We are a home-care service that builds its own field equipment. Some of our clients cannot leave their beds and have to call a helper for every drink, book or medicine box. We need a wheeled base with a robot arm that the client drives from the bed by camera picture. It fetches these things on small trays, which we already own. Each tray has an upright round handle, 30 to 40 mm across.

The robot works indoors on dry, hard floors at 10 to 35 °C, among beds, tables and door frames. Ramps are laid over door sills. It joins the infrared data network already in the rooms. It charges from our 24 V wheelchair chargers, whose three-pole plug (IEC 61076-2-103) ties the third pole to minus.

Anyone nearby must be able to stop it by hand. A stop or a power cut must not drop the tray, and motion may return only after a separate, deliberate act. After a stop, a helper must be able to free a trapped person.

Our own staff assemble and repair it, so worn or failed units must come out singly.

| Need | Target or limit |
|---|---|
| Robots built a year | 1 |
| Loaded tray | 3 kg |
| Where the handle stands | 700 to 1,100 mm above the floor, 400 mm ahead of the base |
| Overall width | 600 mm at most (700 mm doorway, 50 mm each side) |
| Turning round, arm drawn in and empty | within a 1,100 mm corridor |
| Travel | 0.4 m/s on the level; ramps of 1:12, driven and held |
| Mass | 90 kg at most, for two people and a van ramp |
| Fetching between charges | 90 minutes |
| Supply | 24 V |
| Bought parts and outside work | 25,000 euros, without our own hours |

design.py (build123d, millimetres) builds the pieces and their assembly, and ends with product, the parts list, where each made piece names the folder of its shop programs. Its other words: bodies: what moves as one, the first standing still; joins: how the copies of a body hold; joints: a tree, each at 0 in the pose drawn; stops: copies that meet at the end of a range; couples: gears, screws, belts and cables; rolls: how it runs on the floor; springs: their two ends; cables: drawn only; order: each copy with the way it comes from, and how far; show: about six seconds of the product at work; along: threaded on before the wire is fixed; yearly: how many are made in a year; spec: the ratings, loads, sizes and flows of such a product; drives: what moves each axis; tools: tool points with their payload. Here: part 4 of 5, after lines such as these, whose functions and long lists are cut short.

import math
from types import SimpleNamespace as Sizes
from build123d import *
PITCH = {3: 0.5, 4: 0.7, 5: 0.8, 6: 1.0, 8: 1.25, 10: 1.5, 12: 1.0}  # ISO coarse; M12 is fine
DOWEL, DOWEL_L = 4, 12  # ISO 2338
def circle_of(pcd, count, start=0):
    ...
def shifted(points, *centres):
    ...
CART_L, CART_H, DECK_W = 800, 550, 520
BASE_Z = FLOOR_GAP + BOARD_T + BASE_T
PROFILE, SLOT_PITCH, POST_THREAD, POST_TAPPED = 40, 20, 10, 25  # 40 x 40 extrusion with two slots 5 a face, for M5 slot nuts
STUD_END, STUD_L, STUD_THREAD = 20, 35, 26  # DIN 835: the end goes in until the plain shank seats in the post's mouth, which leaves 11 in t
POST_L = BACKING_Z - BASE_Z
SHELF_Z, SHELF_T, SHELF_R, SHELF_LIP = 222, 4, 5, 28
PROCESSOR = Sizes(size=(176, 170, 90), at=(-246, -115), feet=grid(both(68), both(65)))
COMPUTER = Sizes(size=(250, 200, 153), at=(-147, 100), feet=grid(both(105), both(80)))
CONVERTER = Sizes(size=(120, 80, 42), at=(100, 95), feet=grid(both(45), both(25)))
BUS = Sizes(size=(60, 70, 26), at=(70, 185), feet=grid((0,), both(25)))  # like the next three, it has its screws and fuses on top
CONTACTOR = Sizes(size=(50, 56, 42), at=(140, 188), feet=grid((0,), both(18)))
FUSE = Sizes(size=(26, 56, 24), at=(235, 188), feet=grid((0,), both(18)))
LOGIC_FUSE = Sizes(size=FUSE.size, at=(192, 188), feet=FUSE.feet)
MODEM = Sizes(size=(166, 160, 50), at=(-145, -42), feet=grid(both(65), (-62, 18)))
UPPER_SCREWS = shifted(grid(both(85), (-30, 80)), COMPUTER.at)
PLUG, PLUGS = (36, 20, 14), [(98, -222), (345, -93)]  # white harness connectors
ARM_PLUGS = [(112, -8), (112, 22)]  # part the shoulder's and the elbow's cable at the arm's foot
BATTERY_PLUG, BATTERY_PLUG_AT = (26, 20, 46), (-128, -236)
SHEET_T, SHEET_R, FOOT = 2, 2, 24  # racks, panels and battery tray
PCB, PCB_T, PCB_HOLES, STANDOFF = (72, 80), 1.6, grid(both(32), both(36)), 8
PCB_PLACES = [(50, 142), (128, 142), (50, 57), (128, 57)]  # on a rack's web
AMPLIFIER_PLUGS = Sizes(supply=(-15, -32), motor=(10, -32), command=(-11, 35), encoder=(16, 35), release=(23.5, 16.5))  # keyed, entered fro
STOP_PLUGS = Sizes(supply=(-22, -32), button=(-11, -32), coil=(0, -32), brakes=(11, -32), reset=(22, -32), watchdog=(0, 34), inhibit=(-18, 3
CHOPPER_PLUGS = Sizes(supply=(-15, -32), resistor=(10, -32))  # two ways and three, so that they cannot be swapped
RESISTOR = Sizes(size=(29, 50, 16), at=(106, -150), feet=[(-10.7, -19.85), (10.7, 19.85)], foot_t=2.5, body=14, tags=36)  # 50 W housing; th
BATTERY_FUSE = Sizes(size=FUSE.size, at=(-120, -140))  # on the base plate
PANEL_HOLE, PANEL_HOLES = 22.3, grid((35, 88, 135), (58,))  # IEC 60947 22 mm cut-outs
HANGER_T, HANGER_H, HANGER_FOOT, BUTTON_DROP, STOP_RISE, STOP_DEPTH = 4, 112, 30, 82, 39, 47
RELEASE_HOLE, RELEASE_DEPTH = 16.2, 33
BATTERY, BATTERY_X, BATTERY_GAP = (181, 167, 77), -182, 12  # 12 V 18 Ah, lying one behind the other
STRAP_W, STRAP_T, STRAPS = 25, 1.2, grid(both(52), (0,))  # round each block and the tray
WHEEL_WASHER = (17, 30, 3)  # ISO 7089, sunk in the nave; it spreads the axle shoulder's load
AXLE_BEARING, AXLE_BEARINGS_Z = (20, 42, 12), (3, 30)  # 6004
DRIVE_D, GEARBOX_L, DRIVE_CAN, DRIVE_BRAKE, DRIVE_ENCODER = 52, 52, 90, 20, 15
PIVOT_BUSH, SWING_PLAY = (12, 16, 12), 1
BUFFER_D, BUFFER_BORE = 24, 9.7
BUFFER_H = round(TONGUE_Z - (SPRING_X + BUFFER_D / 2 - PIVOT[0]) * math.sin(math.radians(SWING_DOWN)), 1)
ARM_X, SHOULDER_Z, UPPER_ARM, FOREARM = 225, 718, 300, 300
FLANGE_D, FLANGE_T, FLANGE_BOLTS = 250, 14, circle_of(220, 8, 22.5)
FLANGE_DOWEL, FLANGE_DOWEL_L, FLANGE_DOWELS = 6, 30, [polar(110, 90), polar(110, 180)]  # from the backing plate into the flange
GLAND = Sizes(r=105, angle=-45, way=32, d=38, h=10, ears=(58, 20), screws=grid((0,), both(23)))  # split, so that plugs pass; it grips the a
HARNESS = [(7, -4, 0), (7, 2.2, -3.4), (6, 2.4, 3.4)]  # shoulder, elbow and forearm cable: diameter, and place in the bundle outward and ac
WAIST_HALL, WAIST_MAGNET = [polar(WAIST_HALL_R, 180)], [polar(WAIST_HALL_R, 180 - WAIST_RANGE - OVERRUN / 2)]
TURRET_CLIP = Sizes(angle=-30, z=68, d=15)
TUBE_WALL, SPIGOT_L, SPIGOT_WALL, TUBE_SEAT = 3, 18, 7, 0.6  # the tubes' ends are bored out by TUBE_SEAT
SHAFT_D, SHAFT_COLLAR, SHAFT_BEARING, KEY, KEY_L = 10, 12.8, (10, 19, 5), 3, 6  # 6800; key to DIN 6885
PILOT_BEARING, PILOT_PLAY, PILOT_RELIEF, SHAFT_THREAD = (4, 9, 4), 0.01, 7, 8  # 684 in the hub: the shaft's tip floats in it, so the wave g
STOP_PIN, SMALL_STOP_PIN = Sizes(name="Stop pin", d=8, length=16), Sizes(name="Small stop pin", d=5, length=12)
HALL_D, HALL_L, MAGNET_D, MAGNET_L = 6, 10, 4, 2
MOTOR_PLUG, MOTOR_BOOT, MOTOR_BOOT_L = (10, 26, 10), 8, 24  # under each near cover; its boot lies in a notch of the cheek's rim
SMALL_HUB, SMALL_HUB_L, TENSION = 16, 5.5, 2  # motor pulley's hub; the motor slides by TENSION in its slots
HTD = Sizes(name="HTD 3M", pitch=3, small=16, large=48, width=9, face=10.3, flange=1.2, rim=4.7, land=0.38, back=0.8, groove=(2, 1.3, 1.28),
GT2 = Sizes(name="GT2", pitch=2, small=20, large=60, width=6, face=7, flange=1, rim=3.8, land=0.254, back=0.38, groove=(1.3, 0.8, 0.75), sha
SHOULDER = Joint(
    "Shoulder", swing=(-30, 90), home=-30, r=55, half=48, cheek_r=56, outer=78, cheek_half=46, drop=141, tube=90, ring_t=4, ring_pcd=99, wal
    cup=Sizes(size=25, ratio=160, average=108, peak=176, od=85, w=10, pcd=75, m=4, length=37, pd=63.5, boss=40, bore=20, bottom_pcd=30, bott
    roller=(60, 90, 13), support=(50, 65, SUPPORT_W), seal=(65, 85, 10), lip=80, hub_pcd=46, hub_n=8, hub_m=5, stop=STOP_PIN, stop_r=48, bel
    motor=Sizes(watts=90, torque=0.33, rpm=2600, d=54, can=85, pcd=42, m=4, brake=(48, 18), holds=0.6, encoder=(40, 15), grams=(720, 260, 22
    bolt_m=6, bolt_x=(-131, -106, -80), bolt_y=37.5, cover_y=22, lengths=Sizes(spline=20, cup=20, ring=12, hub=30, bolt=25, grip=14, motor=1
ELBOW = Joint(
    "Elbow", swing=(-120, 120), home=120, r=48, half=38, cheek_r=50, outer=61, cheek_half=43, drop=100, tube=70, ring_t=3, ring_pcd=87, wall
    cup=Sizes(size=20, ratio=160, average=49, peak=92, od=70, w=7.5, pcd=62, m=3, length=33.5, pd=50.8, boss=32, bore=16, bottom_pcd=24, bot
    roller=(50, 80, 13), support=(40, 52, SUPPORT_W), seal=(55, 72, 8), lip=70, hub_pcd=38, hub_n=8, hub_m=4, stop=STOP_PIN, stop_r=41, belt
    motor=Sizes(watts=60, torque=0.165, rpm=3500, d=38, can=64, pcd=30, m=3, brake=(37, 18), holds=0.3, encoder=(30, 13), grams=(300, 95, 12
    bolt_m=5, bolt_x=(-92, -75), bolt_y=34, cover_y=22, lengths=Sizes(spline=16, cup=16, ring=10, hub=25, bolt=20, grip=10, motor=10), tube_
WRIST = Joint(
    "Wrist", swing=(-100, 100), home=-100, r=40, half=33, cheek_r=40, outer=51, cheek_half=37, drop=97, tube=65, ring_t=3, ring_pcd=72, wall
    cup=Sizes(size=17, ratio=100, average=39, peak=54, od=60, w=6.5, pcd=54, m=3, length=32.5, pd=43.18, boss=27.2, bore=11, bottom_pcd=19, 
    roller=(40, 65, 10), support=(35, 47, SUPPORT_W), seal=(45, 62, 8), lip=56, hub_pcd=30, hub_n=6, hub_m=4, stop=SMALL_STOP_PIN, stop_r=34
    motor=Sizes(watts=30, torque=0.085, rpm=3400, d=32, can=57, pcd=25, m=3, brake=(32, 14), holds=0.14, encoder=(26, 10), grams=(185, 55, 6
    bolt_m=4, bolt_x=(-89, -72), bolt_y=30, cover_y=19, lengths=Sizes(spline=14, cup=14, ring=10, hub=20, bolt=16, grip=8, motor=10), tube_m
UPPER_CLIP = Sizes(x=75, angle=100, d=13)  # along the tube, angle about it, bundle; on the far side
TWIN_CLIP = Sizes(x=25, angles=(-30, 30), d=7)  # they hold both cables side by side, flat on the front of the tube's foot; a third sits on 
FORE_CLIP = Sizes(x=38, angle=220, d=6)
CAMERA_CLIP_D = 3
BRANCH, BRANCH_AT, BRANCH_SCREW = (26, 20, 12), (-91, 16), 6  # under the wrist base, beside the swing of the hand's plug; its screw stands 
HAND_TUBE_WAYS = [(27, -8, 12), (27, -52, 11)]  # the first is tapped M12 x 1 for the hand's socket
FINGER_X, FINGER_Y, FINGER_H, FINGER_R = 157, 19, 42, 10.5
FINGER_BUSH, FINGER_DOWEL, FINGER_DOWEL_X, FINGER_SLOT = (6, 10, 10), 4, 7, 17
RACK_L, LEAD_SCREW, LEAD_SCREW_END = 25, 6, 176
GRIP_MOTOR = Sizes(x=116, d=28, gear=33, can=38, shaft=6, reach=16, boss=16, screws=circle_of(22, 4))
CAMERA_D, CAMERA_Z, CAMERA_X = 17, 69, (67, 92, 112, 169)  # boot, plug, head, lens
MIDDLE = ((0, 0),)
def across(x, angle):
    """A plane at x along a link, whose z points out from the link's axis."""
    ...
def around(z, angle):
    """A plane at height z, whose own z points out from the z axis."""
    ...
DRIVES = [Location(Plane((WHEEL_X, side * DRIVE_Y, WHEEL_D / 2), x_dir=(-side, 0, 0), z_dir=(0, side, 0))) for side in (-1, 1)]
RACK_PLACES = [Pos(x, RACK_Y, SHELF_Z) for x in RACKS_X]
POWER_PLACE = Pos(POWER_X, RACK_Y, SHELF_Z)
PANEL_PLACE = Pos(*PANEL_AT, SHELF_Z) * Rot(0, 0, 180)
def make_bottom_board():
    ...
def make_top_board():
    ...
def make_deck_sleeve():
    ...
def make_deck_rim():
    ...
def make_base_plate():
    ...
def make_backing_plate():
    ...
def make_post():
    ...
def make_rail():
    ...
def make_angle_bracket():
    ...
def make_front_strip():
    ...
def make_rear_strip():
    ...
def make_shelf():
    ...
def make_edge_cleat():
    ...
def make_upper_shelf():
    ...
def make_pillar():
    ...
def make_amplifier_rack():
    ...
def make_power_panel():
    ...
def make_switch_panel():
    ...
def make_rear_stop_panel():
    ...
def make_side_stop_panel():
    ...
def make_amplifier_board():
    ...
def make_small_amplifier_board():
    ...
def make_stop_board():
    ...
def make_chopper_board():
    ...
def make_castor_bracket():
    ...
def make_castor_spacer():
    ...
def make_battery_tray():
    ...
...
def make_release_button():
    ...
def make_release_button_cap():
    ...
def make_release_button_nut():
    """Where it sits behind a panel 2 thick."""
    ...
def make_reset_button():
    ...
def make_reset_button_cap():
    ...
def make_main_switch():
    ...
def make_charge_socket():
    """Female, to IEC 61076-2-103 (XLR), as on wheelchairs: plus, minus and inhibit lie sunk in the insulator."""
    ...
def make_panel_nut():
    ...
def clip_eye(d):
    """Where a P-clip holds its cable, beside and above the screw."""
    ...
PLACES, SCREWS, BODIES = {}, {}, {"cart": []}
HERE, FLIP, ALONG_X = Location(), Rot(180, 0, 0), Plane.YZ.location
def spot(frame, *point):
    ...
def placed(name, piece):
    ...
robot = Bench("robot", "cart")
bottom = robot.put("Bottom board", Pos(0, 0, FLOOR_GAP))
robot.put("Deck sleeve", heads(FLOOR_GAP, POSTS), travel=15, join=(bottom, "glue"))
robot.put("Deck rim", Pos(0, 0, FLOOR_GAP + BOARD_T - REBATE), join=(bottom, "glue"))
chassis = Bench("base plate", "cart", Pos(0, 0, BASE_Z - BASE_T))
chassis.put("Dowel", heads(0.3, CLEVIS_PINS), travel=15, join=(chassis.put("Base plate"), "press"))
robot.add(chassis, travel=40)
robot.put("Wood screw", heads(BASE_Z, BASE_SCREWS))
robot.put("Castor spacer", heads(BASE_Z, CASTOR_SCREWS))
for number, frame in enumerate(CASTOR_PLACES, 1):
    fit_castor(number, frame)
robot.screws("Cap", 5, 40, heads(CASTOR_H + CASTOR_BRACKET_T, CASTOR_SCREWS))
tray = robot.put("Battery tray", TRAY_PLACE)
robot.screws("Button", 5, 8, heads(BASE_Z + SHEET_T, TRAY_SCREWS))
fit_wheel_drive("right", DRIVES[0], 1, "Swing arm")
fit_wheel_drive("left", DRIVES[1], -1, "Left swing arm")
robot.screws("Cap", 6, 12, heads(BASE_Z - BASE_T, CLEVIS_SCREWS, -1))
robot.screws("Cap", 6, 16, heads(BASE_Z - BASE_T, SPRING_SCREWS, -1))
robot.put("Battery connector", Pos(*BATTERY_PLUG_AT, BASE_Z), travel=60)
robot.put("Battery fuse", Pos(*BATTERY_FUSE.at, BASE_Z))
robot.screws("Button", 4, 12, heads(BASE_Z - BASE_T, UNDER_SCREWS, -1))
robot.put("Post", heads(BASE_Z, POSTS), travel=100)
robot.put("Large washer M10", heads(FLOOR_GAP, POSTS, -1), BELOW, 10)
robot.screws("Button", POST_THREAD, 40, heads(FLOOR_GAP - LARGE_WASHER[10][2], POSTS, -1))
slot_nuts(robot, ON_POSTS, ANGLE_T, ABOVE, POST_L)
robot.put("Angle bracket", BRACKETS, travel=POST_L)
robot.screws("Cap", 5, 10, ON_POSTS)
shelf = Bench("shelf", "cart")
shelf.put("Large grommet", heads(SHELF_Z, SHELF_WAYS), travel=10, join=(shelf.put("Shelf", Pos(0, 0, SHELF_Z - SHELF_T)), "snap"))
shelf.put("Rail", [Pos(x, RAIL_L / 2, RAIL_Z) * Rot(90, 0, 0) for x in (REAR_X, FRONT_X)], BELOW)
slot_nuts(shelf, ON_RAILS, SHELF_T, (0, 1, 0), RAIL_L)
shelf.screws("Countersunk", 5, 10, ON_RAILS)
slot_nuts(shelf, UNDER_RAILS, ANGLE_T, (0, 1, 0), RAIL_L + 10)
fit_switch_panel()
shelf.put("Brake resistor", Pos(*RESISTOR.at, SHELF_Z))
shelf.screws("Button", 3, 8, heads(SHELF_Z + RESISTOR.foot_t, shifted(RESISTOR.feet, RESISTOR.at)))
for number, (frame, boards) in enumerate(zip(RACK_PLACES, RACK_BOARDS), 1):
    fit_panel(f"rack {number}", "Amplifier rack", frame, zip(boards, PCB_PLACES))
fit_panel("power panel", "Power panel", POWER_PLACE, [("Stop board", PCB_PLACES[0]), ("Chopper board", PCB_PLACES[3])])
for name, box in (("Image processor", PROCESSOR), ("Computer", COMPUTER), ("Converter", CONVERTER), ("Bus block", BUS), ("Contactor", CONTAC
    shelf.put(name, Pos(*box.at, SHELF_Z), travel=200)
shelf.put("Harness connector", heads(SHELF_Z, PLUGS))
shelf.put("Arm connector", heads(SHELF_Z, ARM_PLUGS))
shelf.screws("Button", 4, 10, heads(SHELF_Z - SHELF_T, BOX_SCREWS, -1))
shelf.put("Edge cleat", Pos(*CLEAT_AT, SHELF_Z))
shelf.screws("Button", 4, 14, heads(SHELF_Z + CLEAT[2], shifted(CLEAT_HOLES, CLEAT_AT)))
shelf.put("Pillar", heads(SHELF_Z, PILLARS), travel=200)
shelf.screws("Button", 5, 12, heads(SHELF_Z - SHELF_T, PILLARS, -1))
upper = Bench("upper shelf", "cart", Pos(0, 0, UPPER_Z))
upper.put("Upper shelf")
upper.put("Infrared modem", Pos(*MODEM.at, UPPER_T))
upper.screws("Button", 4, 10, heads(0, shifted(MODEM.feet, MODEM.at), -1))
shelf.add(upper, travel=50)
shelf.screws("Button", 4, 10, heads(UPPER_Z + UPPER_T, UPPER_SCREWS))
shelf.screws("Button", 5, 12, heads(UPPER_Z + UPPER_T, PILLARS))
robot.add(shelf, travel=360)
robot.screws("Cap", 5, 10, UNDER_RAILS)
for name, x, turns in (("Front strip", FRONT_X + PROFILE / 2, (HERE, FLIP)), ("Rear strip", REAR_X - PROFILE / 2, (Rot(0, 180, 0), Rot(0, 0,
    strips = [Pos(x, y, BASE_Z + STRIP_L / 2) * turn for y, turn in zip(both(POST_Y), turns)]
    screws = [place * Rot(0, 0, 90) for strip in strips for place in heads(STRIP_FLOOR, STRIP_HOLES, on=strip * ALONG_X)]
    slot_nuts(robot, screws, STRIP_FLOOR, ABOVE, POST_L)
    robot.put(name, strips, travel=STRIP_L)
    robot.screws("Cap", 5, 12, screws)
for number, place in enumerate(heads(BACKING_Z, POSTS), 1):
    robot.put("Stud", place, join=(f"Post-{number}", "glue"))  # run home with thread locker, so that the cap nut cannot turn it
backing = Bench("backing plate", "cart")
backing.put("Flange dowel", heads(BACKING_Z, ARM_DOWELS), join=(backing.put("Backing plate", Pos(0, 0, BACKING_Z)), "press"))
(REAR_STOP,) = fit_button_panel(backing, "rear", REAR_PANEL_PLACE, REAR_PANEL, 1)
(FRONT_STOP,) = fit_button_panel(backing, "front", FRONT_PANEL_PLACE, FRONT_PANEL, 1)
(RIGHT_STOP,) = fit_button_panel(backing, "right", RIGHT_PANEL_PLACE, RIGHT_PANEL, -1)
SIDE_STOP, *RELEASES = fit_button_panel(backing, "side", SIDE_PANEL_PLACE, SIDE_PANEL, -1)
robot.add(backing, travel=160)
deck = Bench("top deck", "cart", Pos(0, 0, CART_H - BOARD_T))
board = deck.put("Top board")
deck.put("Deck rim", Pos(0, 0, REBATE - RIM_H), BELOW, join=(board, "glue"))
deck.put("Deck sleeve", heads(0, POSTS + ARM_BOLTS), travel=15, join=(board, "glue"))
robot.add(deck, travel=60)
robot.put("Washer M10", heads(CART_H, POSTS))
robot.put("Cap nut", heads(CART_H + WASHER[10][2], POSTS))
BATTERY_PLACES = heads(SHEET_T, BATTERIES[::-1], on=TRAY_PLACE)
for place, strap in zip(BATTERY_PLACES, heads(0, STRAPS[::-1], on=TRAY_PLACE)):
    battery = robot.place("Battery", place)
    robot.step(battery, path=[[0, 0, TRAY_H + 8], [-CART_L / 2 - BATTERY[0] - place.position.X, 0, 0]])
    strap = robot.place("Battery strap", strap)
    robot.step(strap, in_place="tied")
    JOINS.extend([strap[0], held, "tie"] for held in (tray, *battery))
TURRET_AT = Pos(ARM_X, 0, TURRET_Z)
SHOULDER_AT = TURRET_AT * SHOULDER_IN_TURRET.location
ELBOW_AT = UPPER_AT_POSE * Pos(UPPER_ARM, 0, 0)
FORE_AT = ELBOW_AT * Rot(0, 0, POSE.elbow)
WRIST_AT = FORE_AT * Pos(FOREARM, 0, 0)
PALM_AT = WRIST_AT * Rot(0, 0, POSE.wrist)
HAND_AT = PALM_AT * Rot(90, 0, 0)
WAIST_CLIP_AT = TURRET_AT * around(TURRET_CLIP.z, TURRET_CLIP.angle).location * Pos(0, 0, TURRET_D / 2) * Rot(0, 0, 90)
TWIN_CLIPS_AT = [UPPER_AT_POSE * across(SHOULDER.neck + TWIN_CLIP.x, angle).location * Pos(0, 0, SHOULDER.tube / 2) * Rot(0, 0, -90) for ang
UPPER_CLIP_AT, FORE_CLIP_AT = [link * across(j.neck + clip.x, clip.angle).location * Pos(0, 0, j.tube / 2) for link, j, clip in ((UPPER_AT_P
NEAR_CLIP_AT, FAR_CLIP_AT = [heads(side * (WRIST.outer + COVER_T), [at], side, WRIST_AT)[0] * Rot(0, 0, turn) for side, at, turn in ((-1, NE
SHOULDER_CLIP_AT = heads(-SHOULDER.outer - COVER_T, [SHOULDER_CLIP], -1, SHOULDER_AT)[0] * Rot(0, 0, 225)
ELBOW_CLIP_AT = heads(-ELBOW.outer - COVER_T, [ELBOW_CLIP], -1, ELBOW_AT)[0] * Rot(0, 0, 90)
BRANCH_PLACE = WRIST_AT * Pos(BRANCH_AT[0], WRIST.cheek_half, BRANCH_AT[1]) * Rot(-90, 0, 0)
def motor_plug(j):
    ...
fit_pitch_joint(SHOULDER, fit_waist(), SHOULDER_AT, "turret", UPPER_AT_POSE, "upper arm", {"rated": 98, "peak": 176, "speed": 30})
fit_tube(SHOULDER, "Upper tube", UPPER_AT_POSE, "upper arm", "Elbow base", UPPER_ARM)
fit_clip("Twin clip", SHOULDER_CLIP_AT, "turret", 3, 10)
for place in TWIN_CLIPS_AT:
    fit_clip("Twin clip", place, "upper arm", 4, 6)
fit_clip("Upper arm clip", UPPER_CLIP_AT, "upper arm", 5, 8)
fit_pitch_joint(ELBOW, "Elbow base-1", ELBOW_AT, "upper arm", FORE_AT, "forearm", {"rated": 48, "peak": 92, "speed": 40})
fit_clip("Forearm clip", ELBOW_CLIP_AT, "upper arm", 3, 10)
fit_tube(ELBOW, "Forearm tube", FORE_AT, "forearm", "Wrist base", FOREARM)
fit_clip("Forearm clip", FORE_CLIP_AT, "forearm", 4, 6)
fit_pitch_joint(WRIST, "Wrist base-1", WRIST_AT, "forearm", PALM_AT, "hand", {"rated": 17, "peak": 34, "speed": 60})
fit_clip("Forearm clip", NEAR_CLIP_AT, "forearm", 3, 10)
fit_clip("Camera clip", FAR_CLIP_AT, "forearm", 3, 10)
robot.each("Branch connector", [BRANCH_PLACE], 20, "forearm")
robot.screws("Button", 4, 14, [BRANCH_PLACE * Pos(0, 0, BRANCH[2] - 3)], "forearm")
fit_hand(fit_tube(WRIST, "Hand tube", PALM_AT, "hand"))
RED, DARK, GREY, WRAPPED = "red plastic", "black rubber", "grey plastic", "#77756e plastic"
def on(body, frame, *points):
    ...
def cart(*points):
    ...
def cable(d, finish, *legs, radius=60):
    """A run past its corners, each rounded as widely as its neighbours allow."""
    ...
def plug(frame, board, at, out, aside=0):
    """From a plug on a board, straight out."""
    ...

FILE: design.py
def terminal(box, column, row, out, aside=0, floor=SHELF_Z):
    """From one of the four screws of a bought unit, straight up."""
    length, width, height = box.size
    return on("cart", Pos(*box.at, floor) * Pos(column * length / 4 + aside, row * (width / 2 - 6), height - 5), (0, 0, 0), (0, 0, out))


def via(leg, **new):
    """The leg's last corner, moved in x, y or z."""
    point = leg[-1][1]
    return cart((new.get("x", point.X), new.get("y", point.Y), new.get("z", point.Z)))


def link(d, finish, start, end, *corners):
    cable(d, finish, start, cart(*corners), end[::-1], radius=8 * d)


def card(number, up, out):
    """From a socket of the computer."""
    x, y, z = COMPUTER.at[0] + COMPUTER.size[0] / 2 + 3, COMPUTER.at[1] + COMPUTER_CARDS[number], SHELF_Z + COMPUTER.size[2] / 2 + 15 + up
    return cart((x, y, z), (x + out, y, z))


def pole(battery, side, out):
    return on("cart", BATTERY_PLACES[battery], *[(side * BATTERY_POLES[1][0], 2 - BATTERY[1] / 2 - k, BATTERY_POLES[1][1] + 4) for k in (0, out)])


AMPLIFIERS = dict(zip(("shoulder", "elbow", "right wheel", "left wheel", "wrist", "waist", "hand"), [(rack, at) for rack in RACK_PLACES for at in PCB_PLACES]))
SIDE_PLUG, FRONT_PLUG, SHOULDER_PLUG, ELBOW_PLUG = [Pos(x, y, SHELF_Z + PLUG[2] / 2) for x, y in PLUGS + ARM_PLUGS]
SWITCHES = [PANEL_PLACE * ALONG_X * Pos(*at, SHEET_T) for at in PANEL_HOLES]


def amplifier(name, socket, out, aside=0):
    return plug(*AMPLIFIERS[name], getattr(AMPLIFIER_PLUGS, socket), out, aside)


def stop_board(socket, out, aside=0):
    return plug(POWER_PLACE, PCB_PLACES[0], getattr(STOP_PLUGS, socket), out, aside)


def chopper(socket, out, aside=0):
    return plug(POWER_PLACE, PCB_PLACES[3], getattr(CHOPPER_PLUGS, socket), out, aside)


def resistor(end, *way):
    """From one of its tags."""
    return on("cart", Pos(*RESISTOR.at, SHELF_Z + RESISTOR.size[2] / 2) * Pos(0, end * RESISTOR.tags, 0), (0, 0, 0), way)


def behind(button, depth, x, y, out):
    """From a terminal at the back of a panel button."""
    return on("cart", button, (x, y, -depth), (x, y, -depth - out))


def battery_plug(x, y, out):
    return on("cart", Pos(*BATTERY_PLUG_AT, BASE_Z + BATTERY_PLUG[2]), (x, y, 0), (x, y, out))


def switch(number, top, back, out):
    """From the top of what stands behind the switch panel."""
    return on("cart", SWITCHES[number], (0, top, -back), (0, top + out, -back))


def far_lane(z):
    """Between the computer and the far rear post."""
    return [(x, 203.5, z) for x in (-30, -272, -294)]


# batteries, fuses, switches and contactor
link(4.5, DARK, pole(0, 1, 24), battery_plug(6, 5, 34), (-40, -150, 122))
link(4.5, DARK, pole(1, -1, 18), battery_plug(-6, 5, 46), (-325, -125, 134))
link(4.5, DARK, pole(0, -1, 24), terminal(BATTERY_FUSE, -1, 1, 45, floor=BASE_Z))
link(4.5, DARK, pole(1, 1, 24), terminal(BATTERY_FUSE, -1, -1, 50, floor=BASE_Z))
link(4.5, DARK, battery_plug(6, -5, 84), terminal(FUSE, 1, -1, 30), (199, 125, 172), (199, 125, 271))
link(4.5, DARK, battery_plug(-6, -5, 91), terminal(BUS, 1, -1, 40), (191, 125, 179), (191, 125, 283))
link(4.5, RED, terminal(FUSE, 1, 1, 18), switch(1, 10.5, 25, 38), (200, 228, 254), (90, 228, 254), *far_lane(329))
link(4.5, RED, terminal(CONTACTOR, 1, 1, 22), switch(1, 10.5, 34, 30), (90, 218, 284), *far_lane(321))
link(4.5, RED, terminal(CONTACTOR, -1, 1, 20), terminal(BUS, 1, 1, 36))
link(4.5, RED, terminal(CONTACTOR, 1, 1, 16, 3), terminal(LOGIC_FUSE, -1, 1, 34))
link(3, RED, terminal(FUSE, -1, 1, 12), switch(2, 9.5, 16, 46), (205, 234, 248), (95, 234, 248), *far_lane(336))
link(3, DARK, terminal(BUS, -1, 1, 70), switch(2, 9.5, 22, 24), *far_lane(313))
# logic supply and network
link(3, RED, terminal(LOGIC_FUSE, -1, -1, 36), terminal(CONVERTER, 1, 1, 18))
link(3, DARK, terminal(BUS, 1, -1, 34, -3), terminal(CONVERTER, -1, 1, 18))
link(5, DARK, terminal(CONVERTER, 1, -1, 24), card(5, -16, 30), (40, 120, 283))
link(4, DARK, terminal(CONVERTER, -1, -1, 16), cart((-153, -66, 277), (-120, -66, 277)), (-5, -14, 250), (-80, -14, 250))
link(3, DARK, terminal(CONVERTER, -1, -1, 165, 3), cart((-62, -30, 396), (-20, -30, 396)), (20, -14, 424))
link(4, GREY, card(4, 18, 25), cart((-65, -2, 396), (0, -2, 396)), (6, 120, 396))
link(5, GREY, card(0, -20, 20), cart((-153, -90, 277), (-70, -90, 277)), (1, -14, 293), (-70, -14, 277))
# stop circuit
link(2, RED, stop_board("supply", 50, -2), terminal(LOGIC_FUSE, 1, -1, 105), (140, -20, 346), (140, 60, 346))
link(2, DARK, stop_board("supply", 45, 2), terminal(BUS, 1, -1, 107, 3), (135, -20, 350))
link(3, DARK, stop_board("coil", 34), terminal(CONTACTOR, -1, -1, 96), (124, -20, 355))
link(3, DARK, stop_board("brakes", 28), terminal(BUS, -1, -1, 117), (118, -20, 360))
link(3, DARK, stop_board("reset", 22), switch(0, 10.5, 14, 55), (112, -14, 346), (-312, -14, 346))
link(2, DARK, stop_board("inhibit", 32), switch(2, 9.5, 19, 80), (121, -14, 420), (-20, -14, 440), (-290, -14, 440))
link(4, DARK, stop_board("button", 40), behind(SIDE_STOP, STOP_DEPTH - 1, -5, 14, 50), (130, -161, 495), (130, 60, 495))
link(4, DARK, behind(SIDE_STOP, STOP_DEPTH - 1, 5, -14, 34), behind(REAR_STOP, STOP_DEPTH - 1, 5, 14, 50), (108, 125, 505), (-200, 5, 505))
link(4, DARK, behind(REAR_STOP, STOP_DEPTH - 1, -5, -14, 40), behind(RIGHT_STOP, STOP_DEPTH - 1, -5, -14, 37), (-190, -130, 470))
link(4, DARK, behind(RIGHT_STOP, STOP_DEPTH - 1, 5, 14, 37), behind(FRONT_STOP, STOP_DEPTH - 1, 5, -14, 24), (60, -138, 482), (245, -138, 482))
link(3, GREY, stop_board("watchdog", 24), card(4, -10, 40), (113, -120, 420), (100, 20, 420))
# brake releases and chopper
for button, name, out, lane in zip(RELEASES, ("shoulder", "elbow", "wrist"), (62, 68, 38), range(3)):
    start, end, x, top = amplifier(name, "release", out), behind(button, RELEASE_DEPTH, 0, 0, 40), 140 + 5 * lane, 504 + 5 * lane
    cable(2.5, DARK, start, via(start, z=top), cart((x, -40, top), (x, 85 - 5 * lane, top)), end[::-1], radius=25)
link(5, DARK, chopper("supply", 22), on("cart", Pos(*BUS.at, SHELF_Z + BUS.size[2]), (24, -12, 0), (24, -12, 68)), (111, -87, 316), (111, 110, 316))
link(2.5, DARK, chopper("resistor", 36, 4), resistor(-1, 0, -8, 30), (124, -110, 260))
link(2.5, DARK, chopper("resistor", 16, -4), resistor(1, 0, 28, 0))
# amplifiers: supplies, encoder branches and commands
for lane, (name, out) in enumerate((("elbow", 29), ("shoulder", 29), ("left wheel", 53), ("right wheel", 53), ("wrist", 28), ("hand", 36), ("waist", 22))):
    start, end, top = on("cart", Pos(*BUS.at, SHELF_Z + BUS.size[2]), (8 * lane - 24, 0, 0), (8 * lane - 24, 0, 20)), amplifier(name, "supply", out), 440 + 6 * lane
    cable(5, DARK, start[:1], via(start, z=top), via(end, z=top), end[::-1], radius=40)
    if name != "waist":
        link(3, GREY, amplifier(name, "motor", 24, 5), amplifier(name, "encoder", 24))
for name, number, up, out in (("shoulder", 1, 18, 42), ("elbow", 0, 18, 20), ("right wheel", 1, 0, 66), ("left wheel", 0, 0, 44), ("wrist", 3, 16, 24), ("waist", 2, 16, 17), ("hand", 2, -6, 15)):
    start = amplifier(name, "command", out)
    end = card(number, up, start[-1][1].X - card(number, up, 0)[0][1].X)
    cable(4, GREY, start, via(start, y=-10, z=start[-1][1].Z + 14), end[::-1], radius=30)


def drive_leads(body, frame, r, at, brake, encoder):
    """From where the cable meets the motor's can, at that angle, back to brake and encoder: (radius, z) each."""
    for turn, (reach, z) in ((-12, brake), (12, encoder)):
        cable(1.5, DARK, on(body, frame * Rot(0, 0, at[0] + turn), (r, 0, at[1]), (r + 1.3, 0, at[1] - 8), (r + 1.3, 0, z + 9), (reach, 0, z)), radius=20)


# wheels
link(6, DARK, amplifier("right wheel", "motor", 45), on("cart", SIDE_PLUG, (-18, 0, 3), (-48, 0, 22)), (58, -175, 262))
cable(6, DARK, on("cart", SIDE_PLUG, (18, 0, 0), (48, -2, 12)), cart((146, -224, 165), (110, -95, 175)), on("right swing", DRIVES[0], (0, 75, -95), (0, DRIVE_D / 2, -95)), radius=19)
cable(6, DARK, amplifier("left wheel", "motor", 30), cart((24, -20, 266), (20, 35, 266), (20, 35, 176)), on("left swing", DRIVES[1], (0, 80, -95), (0, DRIVE_D / 2, -95)), radius=30)
for side, frame in zip(("right", "left"), DRIVES):
    back = -GEARBOX_L - DRIVE_CAN
    drive_leads(f"{side} swing", frame, DRIVE_D / 2, (90, -100), (DRIVE_D / 2 - 2, back - 10), (20, back - DRIVE_BRAKE - 7))

# waist
servo = SHOULDER.motor
link(6, DARK, amplifier("waist", "motor", 65), cart((ARM_X, -servo.d / 2, 332)))
cable(3, GREY, amplifier("waist", "encoder", 30), cart((200, -56, 313), (ARM_X - 8, -45, 313), (ARM_X - 5, -19.3, 313)), radius=20)
cable(1.5, GREY, amplifier("waist", "encoder", 14, 4), cart((165, -20, 450)), on("cart", Pos(ARM_X, 0) * Pos(*WAIST_HALL[0]), (0, 0, 490), (0, 0, CART_H + FLANGE_T - HALL_L)))

# up the arm
# The rolling loop: body, angle, radius, height above the turret's foot, and which way the bundle's "across" points there
LOOP = [*[("cart", GLAND.angle, GLAND.r, z, 1, 0) for z in (-130, -40, GLAND.h)], ("cart", GLAND.angle, GLAND.r, 42, 1, -1), ("cart", -14, 112, 26, 0, -1), ("cart", 18, 122, 14, 0, -1),
        ("cart", 55, 134, 10, 1, -1), ("turret", 55, 130, 64, 1, 1), ("turret", 20, 114, 76, 0, 1)]


def through_clip(body, place, d, before, beyond, aside=0, out=0):
    (y, z), edge = clip_eye(d), math.copysign(5, beyond)
    return on(body, place, *[(x, y + aside, z + out) for x in (before, -edge, edge, beyond)])


def waist_loop(number, beyond):
    """One cable of the bundle, from under the gland to beyond the turret's clip."""
    _, out, over = HARNESS[number]
    strand = [on(body, TURRET_AT * Rot(0, 0, angle), (r + out, over * along, z + over * up))[0] for body, angle, r, z, along, up in LOOP]
    return strand + through_clip("turret", WAIST_CLIP_AT, TURRET_CLIP.d, -32, beyond, aside=-over, out=out)


def past_shoulder(eye, *loop):
    """Through one eye of each twin clip: over the near cover, in a free loop outside the cheek, and flat across the tube's front, where it stays 7 above the lid at the end stop."""
    d, aside = TWIN_CLIP.d, -eye * TWIN_CLIP.d
    corner = (SHOULDER.tube / 2 + clip_eye(d)[1]) * math.tan(math.radians(TWIN_CLIP.angles[1]))
    near, far = [through_clip("upper arm", place, d, before, beyond, aside) for place, before, beyond in zip(TWIN_CLIPS_AT, (-34, -9), (9, 34))]
    middle = through_clip("upper arm", TWIN_CLIPS_AT[0], d, 0, corner, aside)[-1]
    return [*through_clip("turret", SHOULDER_CLIP_AT, d, 22, -30, -d - aside), *loop, *near, middle, *far]


def into_motor(body, frame, j, *out):
    """To the boot of a motor connector."""
    return on(body, frame * motor_plug(j), *[(0, -MOTOR_PLUG[1] / 2 - MOTOR_BOOT_L - k, MOTOR_PLUG[2] / 2) for k in (*out, 0)])


def branch(x, y, *way):
    """From a side of the branch connector."""
    start = Vector(x - BRANCH_SCREW, y, BRANCH[2] / 2 + 1)
    return on("forearm", BRANCH_PLACE, tuple(start), tuple(start + Vector(*way)))


def hand_way(number, *radii):
    x, angle, _ = HAND_TUBE_WAYS[number]
    return on("hand", PALM_AT * across(WRIST.neck + x, angle).location, *[(0, 0, r) for r in radii])


link(7, DARK, amplifier("shoulder", "motor", 64), on("cart", SHOULDER_PLUG, (-18, 0, 0), (-46, 0, 0)), (66, -70, 312))
link(7, DARK, amplifier("elbow", "motor", 38), on("cart", ELBOW_PLUG, (-18, 0, 0), (-70, 0, 0)))
cable(7, DARK, on("cart", SHOULDER_PLUG, (18, 0, 0), (70, 0, 0)), cart((230, 60, 232), (285, 150, 230), (372, 120, 230), (350, -20, 240), (296.5, -71.5, 262)),
      waist_loop(0, 22), into_motor("turret", SHOULDER_AT, SHOULDER))
cable(7, WRAPPED, on("cart", ELBOW_PLUG, (18, 0, 0), (60, 0, 0)), cart((225, 85, 240), (300, 175, 250), (378, 100, 248), (362, -50, 252), (298.4, -78.2, 275)), waist_loop(1, 41),
      past_shoulder(0, *on("upper arm", TURRET_AT, (-45, -89, 178), (-48, -78, 244), (4, -69, 228))), on("upper arm", TURRET_AT, (6, 60, 223)),
      through_clip("upper arm", UPPER_CLIP_AT, UPPER_CLIP.d, -58, 40, aside=3),
      on("upper arm", ELBOW_AT, (-128, 34, 62), (-125, 90, 12), (-76, 88, -22)), into_motor("upper arm", ELBOW_AT, ELBOW, 36))
cable(6, DARK, on("cart", FRONT_PLUG, (0, 10, 0), (0, 60, 26)), cart((366, 65, 268), (318, 125, 272), (262, 70, 262), (300, -10, 280), (303.3, -73.5, 310)), waist_loop(2, 39),
      past_shoulder(1, *on("upper arm", TURRET_AT, (-35, -88, 180), (-39, -76, 234), (4, -69, 220))), on("upper arm", TURRET_AT, (0, 62, 216)),
      through_clip("upper arm", UPPER_CLIP_AT, UPPER_CLIP.d, -66, 40, aside=-3.5),
      on("upper arm", ELBOW_AT, (-108, 6, 66), (-108, 54, 36), (-98, 66, -34), (-88, 66, -72)), through_clip("upper arm", ELBOW_CLIP_AT, FORE_CLIP.d, -40, 30),
      on("upper arm", ELBOW_AT, (-60, -148, -66), (-26, -98, -68), (-12, -46, -70)), on("forearm", FORE_AT, (49, -22, -72)),
      through_clip("forearm", FORE_CLIP_AT, FORE_CLIP.d, -16, 30), through_clip("forearm", NEAR_CLIP_AT, FORE_CLIP.d, 36, -32),
      on("forearm", WRIST_AT, (-92, 60, -70)), branch(-4, BRANCH[1] / 2, 0, 8, 0)[::-1])
link(4, DARK, amplifier("wrist", "motor", 22), on("cart", FRONT_PLUG, (-10, -10, 0), (-10, -50, 0)), (195, -200, 315), (262, -195, 270))
link(3, GREY, amplifier("hand", "motor", 40), on("cart", FRONT_PLUG, (8, -10, 0), (8, -66, 0)), (250, -170, 240))
link(3, DARK, on("cart", FRONT_PLUG, (-18, 0, 0), (-60, 0, 0)), cart((-148, -165, 277), (-95, -165, 277)), (240, -24, 228), (-75, -24, 228))

# wrist, hand and camera; the free loops are long enough for the wrist's whole range: the camera's has 225 from its clip, and needs 160 at most
cable(4, GREY, branch(5, BRANCH[1] / 2, 0, 40, 0), on("forearm", WRIST_AT, (-62, 58, -34)), into_motor("forearm", WRIST_AT, WRIST, 20))
cable(3, DARK, branch(BRANCH[0] / 2, -5, 16, 0, 0), on("forearm", WRIST_AT, (-76, 88, 76), (-26, 128, 80)), on("hand", WRIST_AT, (20, 124, 20)), hand_way(0, 100, WRIST.tube / 2 + 39))
cable(3, DARK, hand_way(0, WRIST.tube / 2 - 6, GRIP_MOTOR.d / 2 - 0.3))
cable(3, DARK, branch(BRANCH[0] / 2, 0, 22, 0, 0), on("forearm", WRIST_AT, (-66, 88, 60), (-30, 120, 56)), on("hand", WRIST_AT, (16, 110, -24)), hand_way(1, 72, GRIP_MOTOR.d / 2 - 0.3))
cable(3, DARK, branch(8, -BRANCH[1] / 2, 0, -14, 0), on("forearm", WRIST_AT, (-50, 42, 58), (-6, 46, 76)), through_clip("forearm", FAR_CLIP_AT, CAMERA_CLIP_D, 30, -30),
      on("forearm", WRIST_AT, (-78, -14, 72), (-14, -63, 40)), on("hand", HAND_AT, (52, 0, CAMERA_Z), (CAMERA_X[0], 0, CAMERA_Z)))
# under the near covers: from each motor connector to motor, brake, encoder and Hall switch
for j, frame, body in ((SHOULDER, SHOULDER_AT, "turret"), (ELBOW, ELBOW_AT, "upper arm"), (WRIST, WRIST_AT, "forearm")):
    m, (x, y), z = j.motor, j.plug, -j.inner - j.idle_floor - MOTOR_PLUG[2] / 2
    back, end, gap, ledge = j.inner - m.can, y - MOTOR_PLUG[1] / 2, j.motor_way / 2 - 1.25, (m.brake[0] + m.encoder[0]) / 4
    for d, aside, angle, way in ((2, 0, -90, [(gap, z), (gap, back + 2), (m.d / 2, back + 10)]), (1.5, -2, -60, [(ledge, z), (ledge, back - m.brake[1])])):
        start = on(body, frame, (x + aside, end, z), (x + aside, end - 6.5, z))
        cable(d, DARK, start, on(body, frame * Pos(j.motor_x, 0) * Rot(0, 0, angle), *[(r, 0, height) for r, height in way]), radius=3.1 * d)
    cable(1.5, DARK, on(body, frame, (x - MOTOR_PLUG[0] / 2, 0, z), (j.motor_x + m.encoder[0] / 2, 0, z)))
    hall, low = j.hall[0][0], -j.inner - HALL_L
    cable(1.2, GREY, on(body, frame, (hall, 0, low), (hall, 0, low - 4), (hall + 2, 8, low - 4), (x + MOTOR_PLUG[0] / 2, y + 11, z)), radius=10)


# ================================================================ product
ALUMINIUM, SHEET, STEEL, FREE_CUTTING = "aluminium 6061-T6", "aluminium 5052-H32", "steel C45", "free-cutting steel 11SMnPb30"
BLACK, CREAM, BRIGHT, POST_FINISH = "black anodised", "#ecd3a5 paint", "aluminium", "#4c4c48 anodised"


def made(material, finish, *names, **more):
    return {name: {"folder": name.lower().replace(" ", "_"), "material": material, "finish": finish, **more} for name in names}


def bought(name, material, finish, grams, **more):
    return {"bought": name, "material": material, "finish": finish, "grams": grams, **more}


def threads(m, start, end, points=MIDDLE, male=False, pitch=None):
    return [{"male": male, "d": m, "pitch": pitch or PITCH[m], "from": [x, y, start], "to": [x, y, end]} for x, y in points]


def radial_thread(m, z, start, end):
    return [{"male": False, "d": m, "pitch": PITCH[m], "from": [start, 0, z], "to": [end, 0, z]}]


def rings(name, label, outer=None, inner=None):
    return {f"{name} {ring} ring": bought(label, "bearing steel", "ground steel", grams) if grams else {"bought": label} for ring, grams in (("outer", outer), ("inner", inner))}


def sizes_of(*sizes):
    return " x ".join(str(size) for size in sizes)


def joint_pieces(j, kilonewtons, roller_grams, support, support_grams):
    cup, m, belt = j.cup, j.motor, j.belt
    reducer = f"strain wave reducer, cup set of size {cup.size} with its hub bored {SHAFT_D}, {cup.ratio} to 1, {cup.average} N m average load, {cup.peak} N m peak"
    servo = f"DC servo motor 24 V {m.watts} W, {m.torque} N m, {m.rpm} rpm, with {m.holds} N m spring brake and 500-line encoder with index"
    return {
        **made(ALUMINIUM, BLACK, *[f"{j.name} {part}" for part in ("barrel", "clamp ring", "drive cheek", "idle cheek")]),
        **made(ALUMINIUM, BRIGHT, f"{j.name} hub", f"{j.name} trunnion"),
        **made(SHEET, BLACK, f"{j.name} cover"),
        **made(STEEL, "bright steel", f"{j.name} input shaft", threads=threads(SHAFT_THREAD, j.thread_z, j.thread_end, male=True)),
        **made("stainless steel 304", "stainless steel", f"{j.name} cup washer"),
        f"{j.name} circular spline": bought(reducer, "cast iron", "grey steel", cup.grams[0]),
        f"{j.name} flexspline": bought(reducer, "alloy steel", "bright steel", cup.grams[1]),
        f"{j.name} wave generator": bought(reducer, "bearing steel", "bright steel", cup.grams[2]),
        **rings(f"{j.name} roller bearing", f"crossed roller bearing {sizes_of(*j.roller)}, split outer ring, {kilonewtons} kN", *roller_grams),
        **rings(f"{j.name} support bearing", f"thin section bearing {sizes_of(*j.support)}, radial, sealed, {support} kN", *support_grams),
        f"{j.name} seal": bought(f"rotary shaft seal {sizes_of(*j.seal)}, type A to DIN 3760, nbr", "rubber NBR", "black rubber", round(0.0022 * (j.seal[1] ** 2 - j.seal[0] ** 2) * j.seal[2] * math.pi / 4)),
        f"{j.name} motor": bought(servo, "steel", "black paint", m.grams[0], threads=threads(m.m, 0, -8.5, circle_of(m.pcd, 4, 45))),
        f"{j.name} rotor": bought(servo, "steel", "bright steel", m.grams[1]),
        f"{j.name} brake": bought(servo, "steel", "zinc steel", m.grams[2]),
        f"{j.name} encoder": bought(servo, "ABS", "black plastic", m.grams[3]),
        f"{j.name} belt": bought(f"timing belt {belt.name}, {belt.width} wide, endless, {j.belt_teeth * belt.pitch} long, {j.belt_teeth} teeth", "rubber CR", "black rubber", j.belt_teeth * belt.pitch * belt.width // 400),
    }


def pulleys(belt, small, large):
    name = f"flanged timing pulley, {belt.name} profile, {{}} teeth, for a {belt.width} mm belt, bored {{}}"
    return {
        f"Small {belt.name} pulley": bought(name.format(belt.small, belt.shaft), "aluminium", BRIGHT, small, threads=radial_thread(3, -SMALL_HUB_L / 2, SMALL_HUB / 2, belt.shaft / 2)),
        f"Large {belt.name} pulley": bought(name.format(belt.large, SHAFT_D) + ", keyed", "aluminium", BRIGHT, large),
    }


def boxed(name, box, material, finish, grams, more=()):
    return bought(name, material, finish, grams, threads=threads(4, 0, 8, box.feet) + list(more))


def clip(d, colour):
    return bought(f"nylon P-clip {d} mm, for one screw", "PA6", f"{colour} plastic", round(0.5 + d / 10, 1))


CASTOR = "swivel castor, top plate 60 x 60, 50 x 20 rubber, 40 kg"
GEAR_MOTOR = "DC gear motor 24 V 80 W, planetary gearbox 50 to 1, 60 rpm, 10 N m, with 0.1 N m spring brake, hand release and 500-line encoder"
WAIST_SERVO = "DC servo motor 24 V 90 W, 0.33 N m, 2600 rpm, flange mounted, with 500-line encoder with index"
GRIPPER_MOTOR = "DC gear motor 24 V 10 W, 160 rpm, 0.5 N m, with encoder"
STOP_BUTTON = "emergency stop button 22 mm, 40 mm head, twist release, 2 NC"
RELEASE_BUTTON = "panel push button 16 mm, momentary, raised, 3 A"
RESET_BUTTON = "push button 22 mm, flush, momentary, changeover contact, 24 V 3 A"
CAMERA = "colour CCD pencil camera 17 mm, 12 V 2 W, with plug"
PANEL_THREAD = threads(22, 0, -13, male=True, pitch=1.5)

PIECES = {
    **made("plywood", CREAM, "Bottom board", "Top board", "Deck rim"),
    **made("beech", CREAM, "Front strip", "Rear strip"),
    **made(ALUMINIUM, BLACK, "Base plate", "Swing arm", "Left swing arm", "Clevis", "Base flange", "Turret", "Elbow base", "Wrist base", "Upper tube", "Forearm tube", "Hand body", "Finger", "Camera post", "Waist housing", "Lantern", "Castor spacer"),
    **made(ALUMINIUM, BLACK, "Hand tube", threads=[{"male": False, "d": 12, "pitch": PITCH[12], "from": spot(around(*HAND_TUBE_WAYS[0][:2]).location, 0, 0, WRIST.tube / 2),
                                                    "to": spot(around(*HAND_TUBE_WAYS[0][:2]).location, 0, 0, WRIST.tube / 2 - TUBE_WALL)}]),
    **made(ALUMINIUM, BRIGHT, "Backing plate", "Wheel", "Pillar", "Motor cup", "Deck sleeve"),
    **made("aluminium 6063-T6", POST_FINISH, "Post", threads=threads(POST_THREAD, 0, POST_TAPPED) + threads(POST_THREAD, POST_L, POST_L - POST_TAPPED)),
    **made("aluminium 6063-T6", POST_FINISH, "Rail", "Angle bracket"),
    **made(SHEET, BLACK, "Turret lid", "Castor bracket", "Battery tray"),
    **made(SHEET, "#4a4640 anodised", "Shelf", "Upper shelf", "Switch panel", "Power panel"),
    **made(SHEET, BRIGHT, "Amplifier rack"),
    **made(SHEET, "yellow paint", "Rear stop panel", "Side stop panel"),
    **made("phenolic laminate", "#6b4a2b plastic", "Edge cleat"),
    **made(STEEL, "bright steel", "Axle", "Pinion"),
    **made(STEEL, "bright steel", "Lead screw", threads=threads(LEAD_SCREW, LEAD_TIP_Z, LEAD_THREAD_Z, male=True) + threads(SHAFT_THREAD, NUT_THREAD_END, NUT_THREAD_Z, male=True)),
    **made("phosphor bronze", "bronze", "Rack", threads=[{"male": False, "d": LEAD_SCREW, "pitch": PITCH[LEAD_SCREW], "from": [RACK_L / 2, 0, 0], "to": [-RACK_L / 2, 0, 0]}]),
    **made(FREE_CUTTING, "bright steel", "Spring post", "Shaft spacer"),
    **made("tool steel O1", "ground steel", "Pivot pin", "Finger pin"),
    **made("spring steel", "blackened steel", "Wheel spring"),
    **made("leather", "black leather", "Finger pad"),
    **made("FR4", "green", "Amplifier board", "Small amplifier board", "Stop board", "Chopper board"),
    **joint_pieces(SHOULDER, 24.3, (173, 127), 6.1, (32, 18)),
    **joint_pieces(ELBOW, 20.9, (155, 115), 3.4, (21, 12)),
    **joint_pieces(WRIST, 10.6, (87, 63), 3.2, (19, 11)),
    **pulleys(HTD, 8, 52), **pulleys(GT2, 6, 24),
    **rings("Axle bearing", "BEARING 6004"), **rings("Shaft bearing", "BEARING 6800"), **rings("Pilot bearing", "BEARING 684"), **rings("Thrust bearing", "BEARING 6000"),
    **SCREWS,
    "Wood screw": {"bought": "WOOD 4x16"},

    "Stud": bought(f"stud DIN 835 M{POST_THREAD} x {STUD_L}, steel 8.8", "steel", "blackened steel", 29,
                   threads=threads(POST_THREAD, 0, -STUD_END, male=True) + threads(POST_THREAD, STUD_L, STUD_L - STUD_THREAD, male=True)),
    "Cap nut": {"bought": "DIN1587 M10", "finish": "blackened steel"},
    "Washer M10": {"bought": "ISO7089 M10", "finish": "blackened steel"},
    "Wheel washer": {"bought": "ISO7089 M16"},
    "Lock nut M6": {"bought": "ISO7040 M6"},
    "Thin nut M8": {"bought": "ISO4035 M8"},
    "Standoff": {"bought": "STANDOFF M3x8"},
    "Magnet": {"bought": f"MAGNET {MAGNET_D}x{MAGNET_L}"},
    "Dowel": {"bought": f"ISO2338 {DOWEL}x{DOWEL_L}"},
    **{pin.name: {"bought": f"ISO2338 {pin.d}x{pin.length}"} for pin in (STOP_PIN, SMALL_STOP_PIN)},
    "Flange dowel": {"bought": f"ISO2338 {FLANGE_DOWEL}x{FLANGE_DOWEL_L}"},
    "Finger dowel": {"bought": f"ISO2338 {FINGER_DOWEL}x{FINGER_H - 2}"},
    **{f"Large washer M{m}": bought(f"large or penny washer ISO7093 M{m}, {d} x {t}, zinc steel", "mild steel", "zinc steel", round(d * d * t * 0.0054, 1)) for m, (_, d, t) in LARGE_WASHER.items()},
    "Slot nut": bought("T-slot nut for profile, slot 5, M5, drop-in with ball, steel", "mild steel", "zinc steel", 2.2, threads=threads(5, 0.8, -3.7)),
    "Shaft key": bought(f"parallel key {sizes_of(KEY, KEY, KEY_L)} to DIN 6885, form A", STEEL, "bright steel", 0.4),
    "Gearbox key": bought(f"parallel key {sizes_of(GEARBOX_KEY, GEARBOX_KEY, GEARBOX_KEY_L)} to DIN 6885, form A", STEEL, "bright steel", 1.6),
    "Wheel key": bought(f"parallel key {sizes_of(WHEEL_KEY, WHEEL_KEY, WHEEL_KEY_L)} to DIN 6885, form A", STEEL, "bright steel", 3.7),
    "Pivot bush": bought(f"sintered bronze bush {sizes_of(*PIVOT_BUSH)}", "sintered bronze SINT-A50, oil-soaked", "bronze, brass-coloured", 7),
    "Finger bush": bought(f"sintered bronze bush {sizes_of(*FINGER_BUSH)}", "sintered bronze SINT-A50, oil-soaked", "bronze, brass-coloured", 3.3),
    "Buffer": bought(f"rubber buffer ring {sizes_of(BUFFER_BORE, BUFFER_D, round(BUFFER_H))}", "rubber NR", "black rubber", 5),
    "Large grommet": bought("rubber grommet for a 20 mm hole, 20 x 16, 4 mm panel", "rubber", "black rubber", 2),
    "Small grommet": bought("slit rubber grommet for an 11 mm hole, 11 x 7.5, 4 mm panel", "rubber", "black rubber", 1),
    "Cable gland": bought("split cable gland with strain relief for three cables with plugs, 32 mm hole, two screws", "PA6", "black plastic", 22),
    "Waist clip": clip(TURRET_CLIP.d, "black"),
    "Upper arm clip": clip(UPPER_CLIP.d, "black"),
    "Twin clip": bought(f"nylon P-clip for two {TWIN_CLIP.d} mm cables side by side, for one screw", "PA6", "white plastic", 1.6),
    "Forearm clip": clip(FORE_CLIP.d, "white"),
    "Camera clip": clip(CAMERA_CLIP_D, "black"),
    "Battery strap": bought(f"lashing strap {STRAP_W} x 600 with cam buckle, polyester webbing", "fabric", "black fabric", 35),
    "Castor plate": bought(CASTOR, "mild steel", "zinc steel", 86),
    "Castor fork": bought(CASTOR, "mild steel", "zinc steel", 93),
    "Castor wheel": bought(CASTOR, "rubber", "dark grey rubber", 33),
    "Tyre": bought("solid polyurethane tyre 180 x 38, bore 150", "TPU", "#8d8a7c rubber", 340),
    "Gearbox": bought(GEAR_MOTOR, "steel", "dark grey paint", 750),
    "Gearbox shaft": bought(GEAR_MOTOR, "steel", "bright steel", 40),
    "Wheel motor": bought(GEAR_MOTOR, "steel", "black paint", 950),
    "Wheel brake": bought(GEAR_MOTOR, "steel", "zinc steel", 220),
    "Wheel encoder": bought(GEAR_MOTOR, "ABS", "black plastic", 40),
    "Waist motor": bought(WAIST_SERVO, "steel", "black paint", 780),
    "Waist rotor": bought(WAIST_SERVO, "steel", "bright steel", 270),
    "Waist encoder": bought(WAIST_SERVO, "ABS", "black plastic", 40),
    "Coupling": bought("slit beam clamp coupling 30 x 35, bores 8 and 10, keyed, 4 N m", "aluminium", BRIGHT, 52),
    "Grip motor": bought(GRIPPER_MOTOR, "steel", "bright steel", 190, threads=threads(3, 0, -5.5, GRIP_MOTOR.screws)),
    "Grip motor shaft": bought(GRIPPER_MOTOR, "steel", "bright steel", 6),
    "Hall switch": bought("Hall proximity switch 6 x 10, 5 V 10 mA, with lead", "brass", "nickel", 2),
    "Battery": bought("sealed lead-acid battery 12 V 18 Ah, 181 x 77 x 167", "ABS", "black plastic", 5700),
    "Image processor": boxed("colour image processor in a case, 12 V 20 W", PROCESSOR, "aluminium", "#c9c9c4 paint", 1800),
    "Computer": boxed("industrial computer 12 V 45 W, with encoder counter, analogue input, PWM output and watchdog cards", COMPUTER, "steel", "#26262a paint", 4200,
                      threads(4, COMPUTER.size[2], COMPUTER.size[2] - 8, shifted(UPPER_SCREWS, (-COMPUTER.at[0], -COMPUTER.at[1])))),
    "Infrared modem": boxed("infrared network adapter 12 V 5 W", MODEM, "ABS", "#8c8c8a plastic", 520),
    "Converter": boxed("DC-DC converter 24 V to 12 V 8 A and 5 V 3 A", CONVERTER, "aluminium", BLACK, 450),
    "Contactor": boxed("DC contactor 24 V 40 A, coil 24 V 4 W", CONTACTOR, "PA6", "dark grey plastic", 190),
    "Battery fuse": boxed("fuse holder with 40 A blade fuse, 32 V", FUSE, "PA6", "black plastic", 35),
    "Fuse holder": boxed("two-way fuse holder with 30 A and 10 A blade fuses, 32 V", FUSE, "PA6", "black plastic", 35),
    "Logic fuse holder": boxed("two-way fuse holder with 7.5 A and 5 A blade fuses, 32 V", FUSE, "PA6", "black plastic", 35),
    "Bus block": boxed("four-pole distribution terminal block, 48 V 60 A", BUS, "PA6", "dark grey plastic", 130),
    "Harness connector": bought("keyed 24-way connector pair, 5 A a pole", "PA6", "white plastic", 14, threads=threads(4, 0, 8)),
    "Arm connector": bought("keyed 12-way connector pair, 2 poles of 15 A and 10 of 3 A", "PA6", "black plastic", 14, threads=threads(4, 0, 8)),
    "Motor connector": bought("keyed 12-way connector pair with boot, 2 poles of 15 A and 10 of 3 A, in a self-adhesive holder", "PA6", "black plastic", 5),
    "Branch connector": bought("keyed 25-way miniature connector with four keyed outlets, 3 A a pole", "PA6", "grey plastic", 14),
    "Battery connector": bought("keyed 2-way battery connector pair, 50 A", "PC", "white plastic", 45, threads=threads(4, 0, 8)),
    "Brake resistor": bought("wirewound resistor in an aluminium housing, 3.3 ohm 50 W", "aluminium", "#8a7a45 anodised", 32),
    "Stop button": bought(STOP_BUTTON, "PA6", "black plastic", 14, threads=PANEL_THREAD),
    "Stop button head": bought(STOP_BUTTON, "PA6", "red plastic", 14),
    "Stop button contacts": bought(STOP_BUTTON, "PA6", "grey plastic", 28),
    "Release button": bought(RELEASE_BUTTON, "stainless steel 304", "stainless steel", 13.7, threads=threads(16, 0, -15, male=True, pitch=1)),
    "Release button cap": bought(RELEASE_BUTTON, "stainless steel 304", "stainless steel", 2.3),
    "Release button nut": bought(RELEASE_BUTTON, "nickel brass", "nickel", 2.4, threads=threads(16, -2, -5, pitch=1)),
    "Reset button": bought(RESET_BUTTON, "PA6", "black plastic", 28, threads=PANEL_THREAD),
    "Reset button cap": bought(RESET_BUTTON, "PA6", "blue plastic", 2),
    "Main switch": bought("rotary main switch 22 mm, 32 V 40 A", "PA6", "black plastic", 45, threads=PANEL_THREAD),
    "Charging socket": bought("3-pole charging socket 22 mm, female XLR contacts, 24 V 10 A", "PA6", "black plastic", 25, threads=PANEL_THREAD),
    "Panel nut": bought("ring nut M22 x 1.5 for panel switches", "PA6", "black plastic", 2, threads=threads(22, 0, 6, pitch=1.5)),
    "Hand plug": bought("keyed 4-pole circular connector M12, socket and plug, 4 A", "zinc", "black plastic", 30, threads=threads(12, 0, -6, male=True)),
    "Camera": bought(CAMERA, "aluminium", "black paint", 22),
    "Camera plug": bought(CAMERA, "brass", "nickel", 12),
    "Camera boot": bought(CAMERA, "rubber", "black rubber", 2),
}

if __name__ == "__main__":
    assembly = Compound(children=[
        *placed("Bottom board", make_bottom_board()),  # Bottom board
        *placed("Deck rim", make_deck_rim()),  # Deck rim
        *placed("Deck sleeve", make_deck_sleeve()),  # Deck sleeve
        *placed("Base plate", make_base_plate()),  # Base plate
        *placed("Castor bracket", make_castor_bracket()),  # Castor bracket
        *placed("Castor spacer", make_castor_spacer()),  # Castor spacer
        *placed("Battery tray", make_battery_tray()),  # Battery tray
        *placed("Swing arm", make_swing_arm()),  # Swing arm
        *placed("Left swing arm", make_left_swing_arm()),  # Left swing arm
        *placed("Axle", make_axle()),  # Axle
        *placed("Wheel", make_wheel()),  # Wheel
        *placed("Clevis", make_clevis()),  # Clevis
        *placed("Pivot pin", make_pivot_pin()),  # Pivot pin
        *placed("Wheel spring", make_wheel_spring()),  # Wheel spring
        *placed("Spring post", make_spring_post()),  # Spring post
        *placed("Post", make_post()),  # Post
        *placed("Angle bracket", make_angle_bracket()),  # Angle bracket
        *placed("Shelf", make_shelf()),  # Shelf
        *placed("Rail", make_rail()),  # Rail
        *placed("Switch panel", make_switch_panel()),  # Switch panel
        *placed("Amplifier rack", make_amplifier_rack()),  # Amplifier rack
        *placed("Amplifier board", make_amplifier_board()),  # Amplifier board
        *placed("Small amplifier board", make_small_amplifier_board()),  # Small amplifier board
        *placed("Power panel", make_power_panel()),  # Power panel
        *placed("Stop board", make_stop_board()),  # Stop board
        *placed("Chopper board", make_chopper_board()),  # Chopper board
        *placed("Edge cleat", make_edge_cleat()),  # Edge cleat
        *placed("Pillar", make_pillar()),  # Pillar
        *placed("Upper shelf", make_upper_shelf()),  # Upper shelf
        *placed("Front strip", make_front_strip()),  # Front strip
        *placed("Rear strip", make_rear_strip()),  # Rear strip
        *placed("Backing plate", make_backing_plate()),  # Backing plate
        *placed("Rear stop panel", make_rear_stop_panel()),  # Rear stop panel
        *placed("Side stop panel", make_side_stop_panel()),  # Side stop panel
        *placed("Top board", make_top_board()),  # Top board
        *placed("Waist housing", make_waist_housing()),  # Waist housing
        *placed("Shoulder hub", make_shoulder_hub()),  # Shoulder hub
        *placed("Shoulder cup washer", make_shoulder_cup_washer()),  # Shoulder cup washer
        *placed("Base flange", make_base_flange()),  # Base flange
        *placed("Lantern", make_lantern()),  # Lantern
        *placed("Shoulder trunnion", make_shoulder_trunnion()),  # Shoulder trunnion
        *placed("Shoulder input shaft", make_shoulder_input_shaft()),  # Shoulder input shaft
        *placed("Shaft spacer", make_shaft_spacer()),  # Shaft spacer
        *placed("Turret", make_turret()),  # Turret
        *placed("Turret lid", make_turret_lid()),  # Turret lid
        *placed("Shoulder idle cheek", make_shoulder_idle_cheek()),  # Shoulder idle cheek
        *placed("Shoulder barrel", make_shoulder_barrel()),  # Shoulder barrel
        *placed("Shoulder clamp ring", make_shoulder_clamp_ring()),  # Shoulder clamp ring
        *placed("Shoulder drive cheek", make_shoulder_drive_cheek()),  # Shoulder drive cheek
        *placed("Shoulder cover", make_shoulder_cover()),  # Shoulder cover
        *placed("Upper tube", make_upper_tube()),  # Upper tube
        *placed("Elbow base", make_elbow_base()),  # Elbow base
        *placed("Elbow idle cheek", make_elbow_idle_cheek()),  # Elbow idle cheek
        *placed("Elbow barrel", make_elbow_barrel()),  # Elbow barrel
        *placed("Elbow hub", make_elbow_hub()),  # Elbow hub
        *placed("Elbow cup washer", make_elbow_cup_washer()),  # Elbow cup washer
        *placed("Elbow clamp ring", make_elbow_clamp_ring()),  # Elbow clamp ring
        *placed("Elbow drive cheek", make_elbow_drive_cheek()),  # Elbow drive cheek
        *placed("Elbow trunnion", make_elbow_trunnion()),  # Elbow trunnion
        *placed("Elbow input shaft", make_elbow_input_shaft()),  # Elbow input shaft
        *placed("Elbow cover", make_elbow_cover()),  # Elbow cover
        *placed("Forearm tube", make_forearm_tube()),  # Forearm tube
        *placed("Wrist base", make_wrist_base()),  # Wrist base
        *placed("Wrist idle cheek", make_wrist_idle_cheek()),  # Wrist idle cheek
        *placed("Wrist barrel", make_wrist_barrel()),  # Wrist barrel
        *placed("Wrist hub", make_wrist_hub()),  # Wrist hub
        *placed("Wrist cup washer", make_wrist_cup_washer()),  # Wrist cup washer
        *placed("Wrist clamp ring", make_wrist_clamp_ring()),  # Wrist clamp ring
        *placed("Wrist drive cheek", make_wrist_drive_cheek()),  # Wrist drive cheek
        *placed("Wrist trunnion", make_wrist_trunnion()),  # Wrist trunnion
        *placed("Wrist input shaft", make_wrist_input_shaft()),  # Wrist input shaft
        *placed("Wrist cover", make_wrist_cover()),  # Wrist cover
        *placed("Hand tube", make_hand_tube()),  # Hand tube
        *placed("Hand body", make_hand_body()),  # Hand body
        *placed("Motor cup", make_motor_cup()),  # Motor cup
        *placed("Lead screw", make_lead_screw()),  # Lead screw
        *placed("Rack", make_rack()),  # Rack
        *placed("Finger", make_finger()),  # Finger
        *placed("Pinion", make_pinion()),  # Pinion
        *placed("Finger pin", make_finger_pin()),  # Finger pin
        *placed("Finger pad", make_finger_pad()),  # Finger pad
        *placed("Camera post", make_camera_post()),  # Camera post
        *placed("Wood screw", make_wood_screw(4, 16)),  # Wood screw
        *placed("Castor plate", make_castor_plate()),  # Castor plate
        *placed("Castor fork", make_castor_fork()),  # Castor fork
        *placed("Castor wheel", make_castor_wheel()),  # Castor wheel
        *placed("Lock nut M6", make_lock_nut()),  # Lock nut M6
        *placed("Pivot bush", make_bush(*PIVOT_BUSH)),  # Pivot bush
        *placed("Axle bearing outer ring", make_outer_ring(*AXLE_BEARING)),  # Axle bearing outer ring
        *placed("Axle bearing inner ring", make_inner_ring(*AXLE_BEARING)),  # Axle bearing inner ring
        *placed("Gearbox", make_gearbox()),  # Gearbox
        *placed("Gearbox shaft", make_gearbox_shaft()),  # Gearbox shaft
        *placed("Wheel motor", make_wheel_motor()),  # Wheel motor
        *placed("Wheel brake", make_wheel_brake()),  # Wheel brake
        *placed("Wheel encoder", make_encoder(40, DRIVE_ENCODER, 6)),  # Wheel encoder
        *placed("Gearbox key", make_key(GEARBOX_KEY, GEARBOX_KEY_L)),  # Gearbox key
        *placed("Wheel washer", make_ring(*WHEEL_WASHER)),  # Wheel washer
        *placed("Wheel key", make_key(WHEEL_KEY, WHEEL_KEY_L)),  # Wheel key
        *placed("Tyre", make_tyre()),  # Tyre
        *placed("Large washer M8", make_ring(*LARGE_WASHER[8])),  # Large washer M8
        *placed("Buffer", make_ring(BUFFER_BORE, BUFFER_D, BUFFER_H)),  # Buffer
        *placed("Battery", make_battery()),  # Battery
        *placed("Battery strap", make_battery_strap()),  # Battery strap
        *placed("Battery connector", make_connector(BATTERY_PLUG)),  # Battery connector
        *placed("Battery fuse", make_switchgear(FUSE)),  # Battery fuse
        *placed("Large washer M10", make_ring(*LARGE_WASHER[10])),  # Large washer M10
        *placed("Slot nut", make_slot_nut()),  # Slot nut
        *placed("Large grommet", make_grommet(16, 20)),  # Large grommet
        *placed("Stop button", make_stop_button_body()),  # Stop button
        *placed("Stop button head", make_stop_button_head()),  # Stop button head
        *placed("Stop button contacts", make_stop_button_contacts()),  # Stop button contacts
        *placed("Release button", make_release_button()),  # Release button
        *placed("Release button cap", make_release_button_cap()),  # Release button cap
        *placed("Release button nut", make_release_button_nut()),  # Release button nut
        *placed("Brake resistor", make_brake_resistor()),  # Brake resistor
        *placed("Main switch", make_main_switch()),  # Main switch
        *placed("Charging socket", make_charge_socket()),  # Charging socket
        *placed("Panel nut", make_panel_nut()),  # Panel nut
        *placed("Reset button", make_reset_button()),  # Reset button
        *placed("Reset button cap", make_reset_button_cap()),  # Reset button cap
        *placed("Standoff", make_ring(3, 4.2, STANDOFF)),  # Standoff
        *placed("Contactor", make_switchgear(CONTACTOR)),  # Contactor
        *placed("Fuse holder", make_switchgear(FUSE)),  # Fuse holder
        *placed("Logic fuse holder", make_switchgear(LOGIC_FUSE)),  # Logic fuse holder
        *placed("Bus block", make_switchgear(BUS)),  # Bus block
        *placed("Image processor", make_image_processor()),  # Image processor
        *placed("Computer", make_computer()),  # Computer
        *placed("Converter", make_switchgear(CONVERTER)),  # Converter
        *placed("Harness connector", make_connector(PLUG)),  # Harness connector
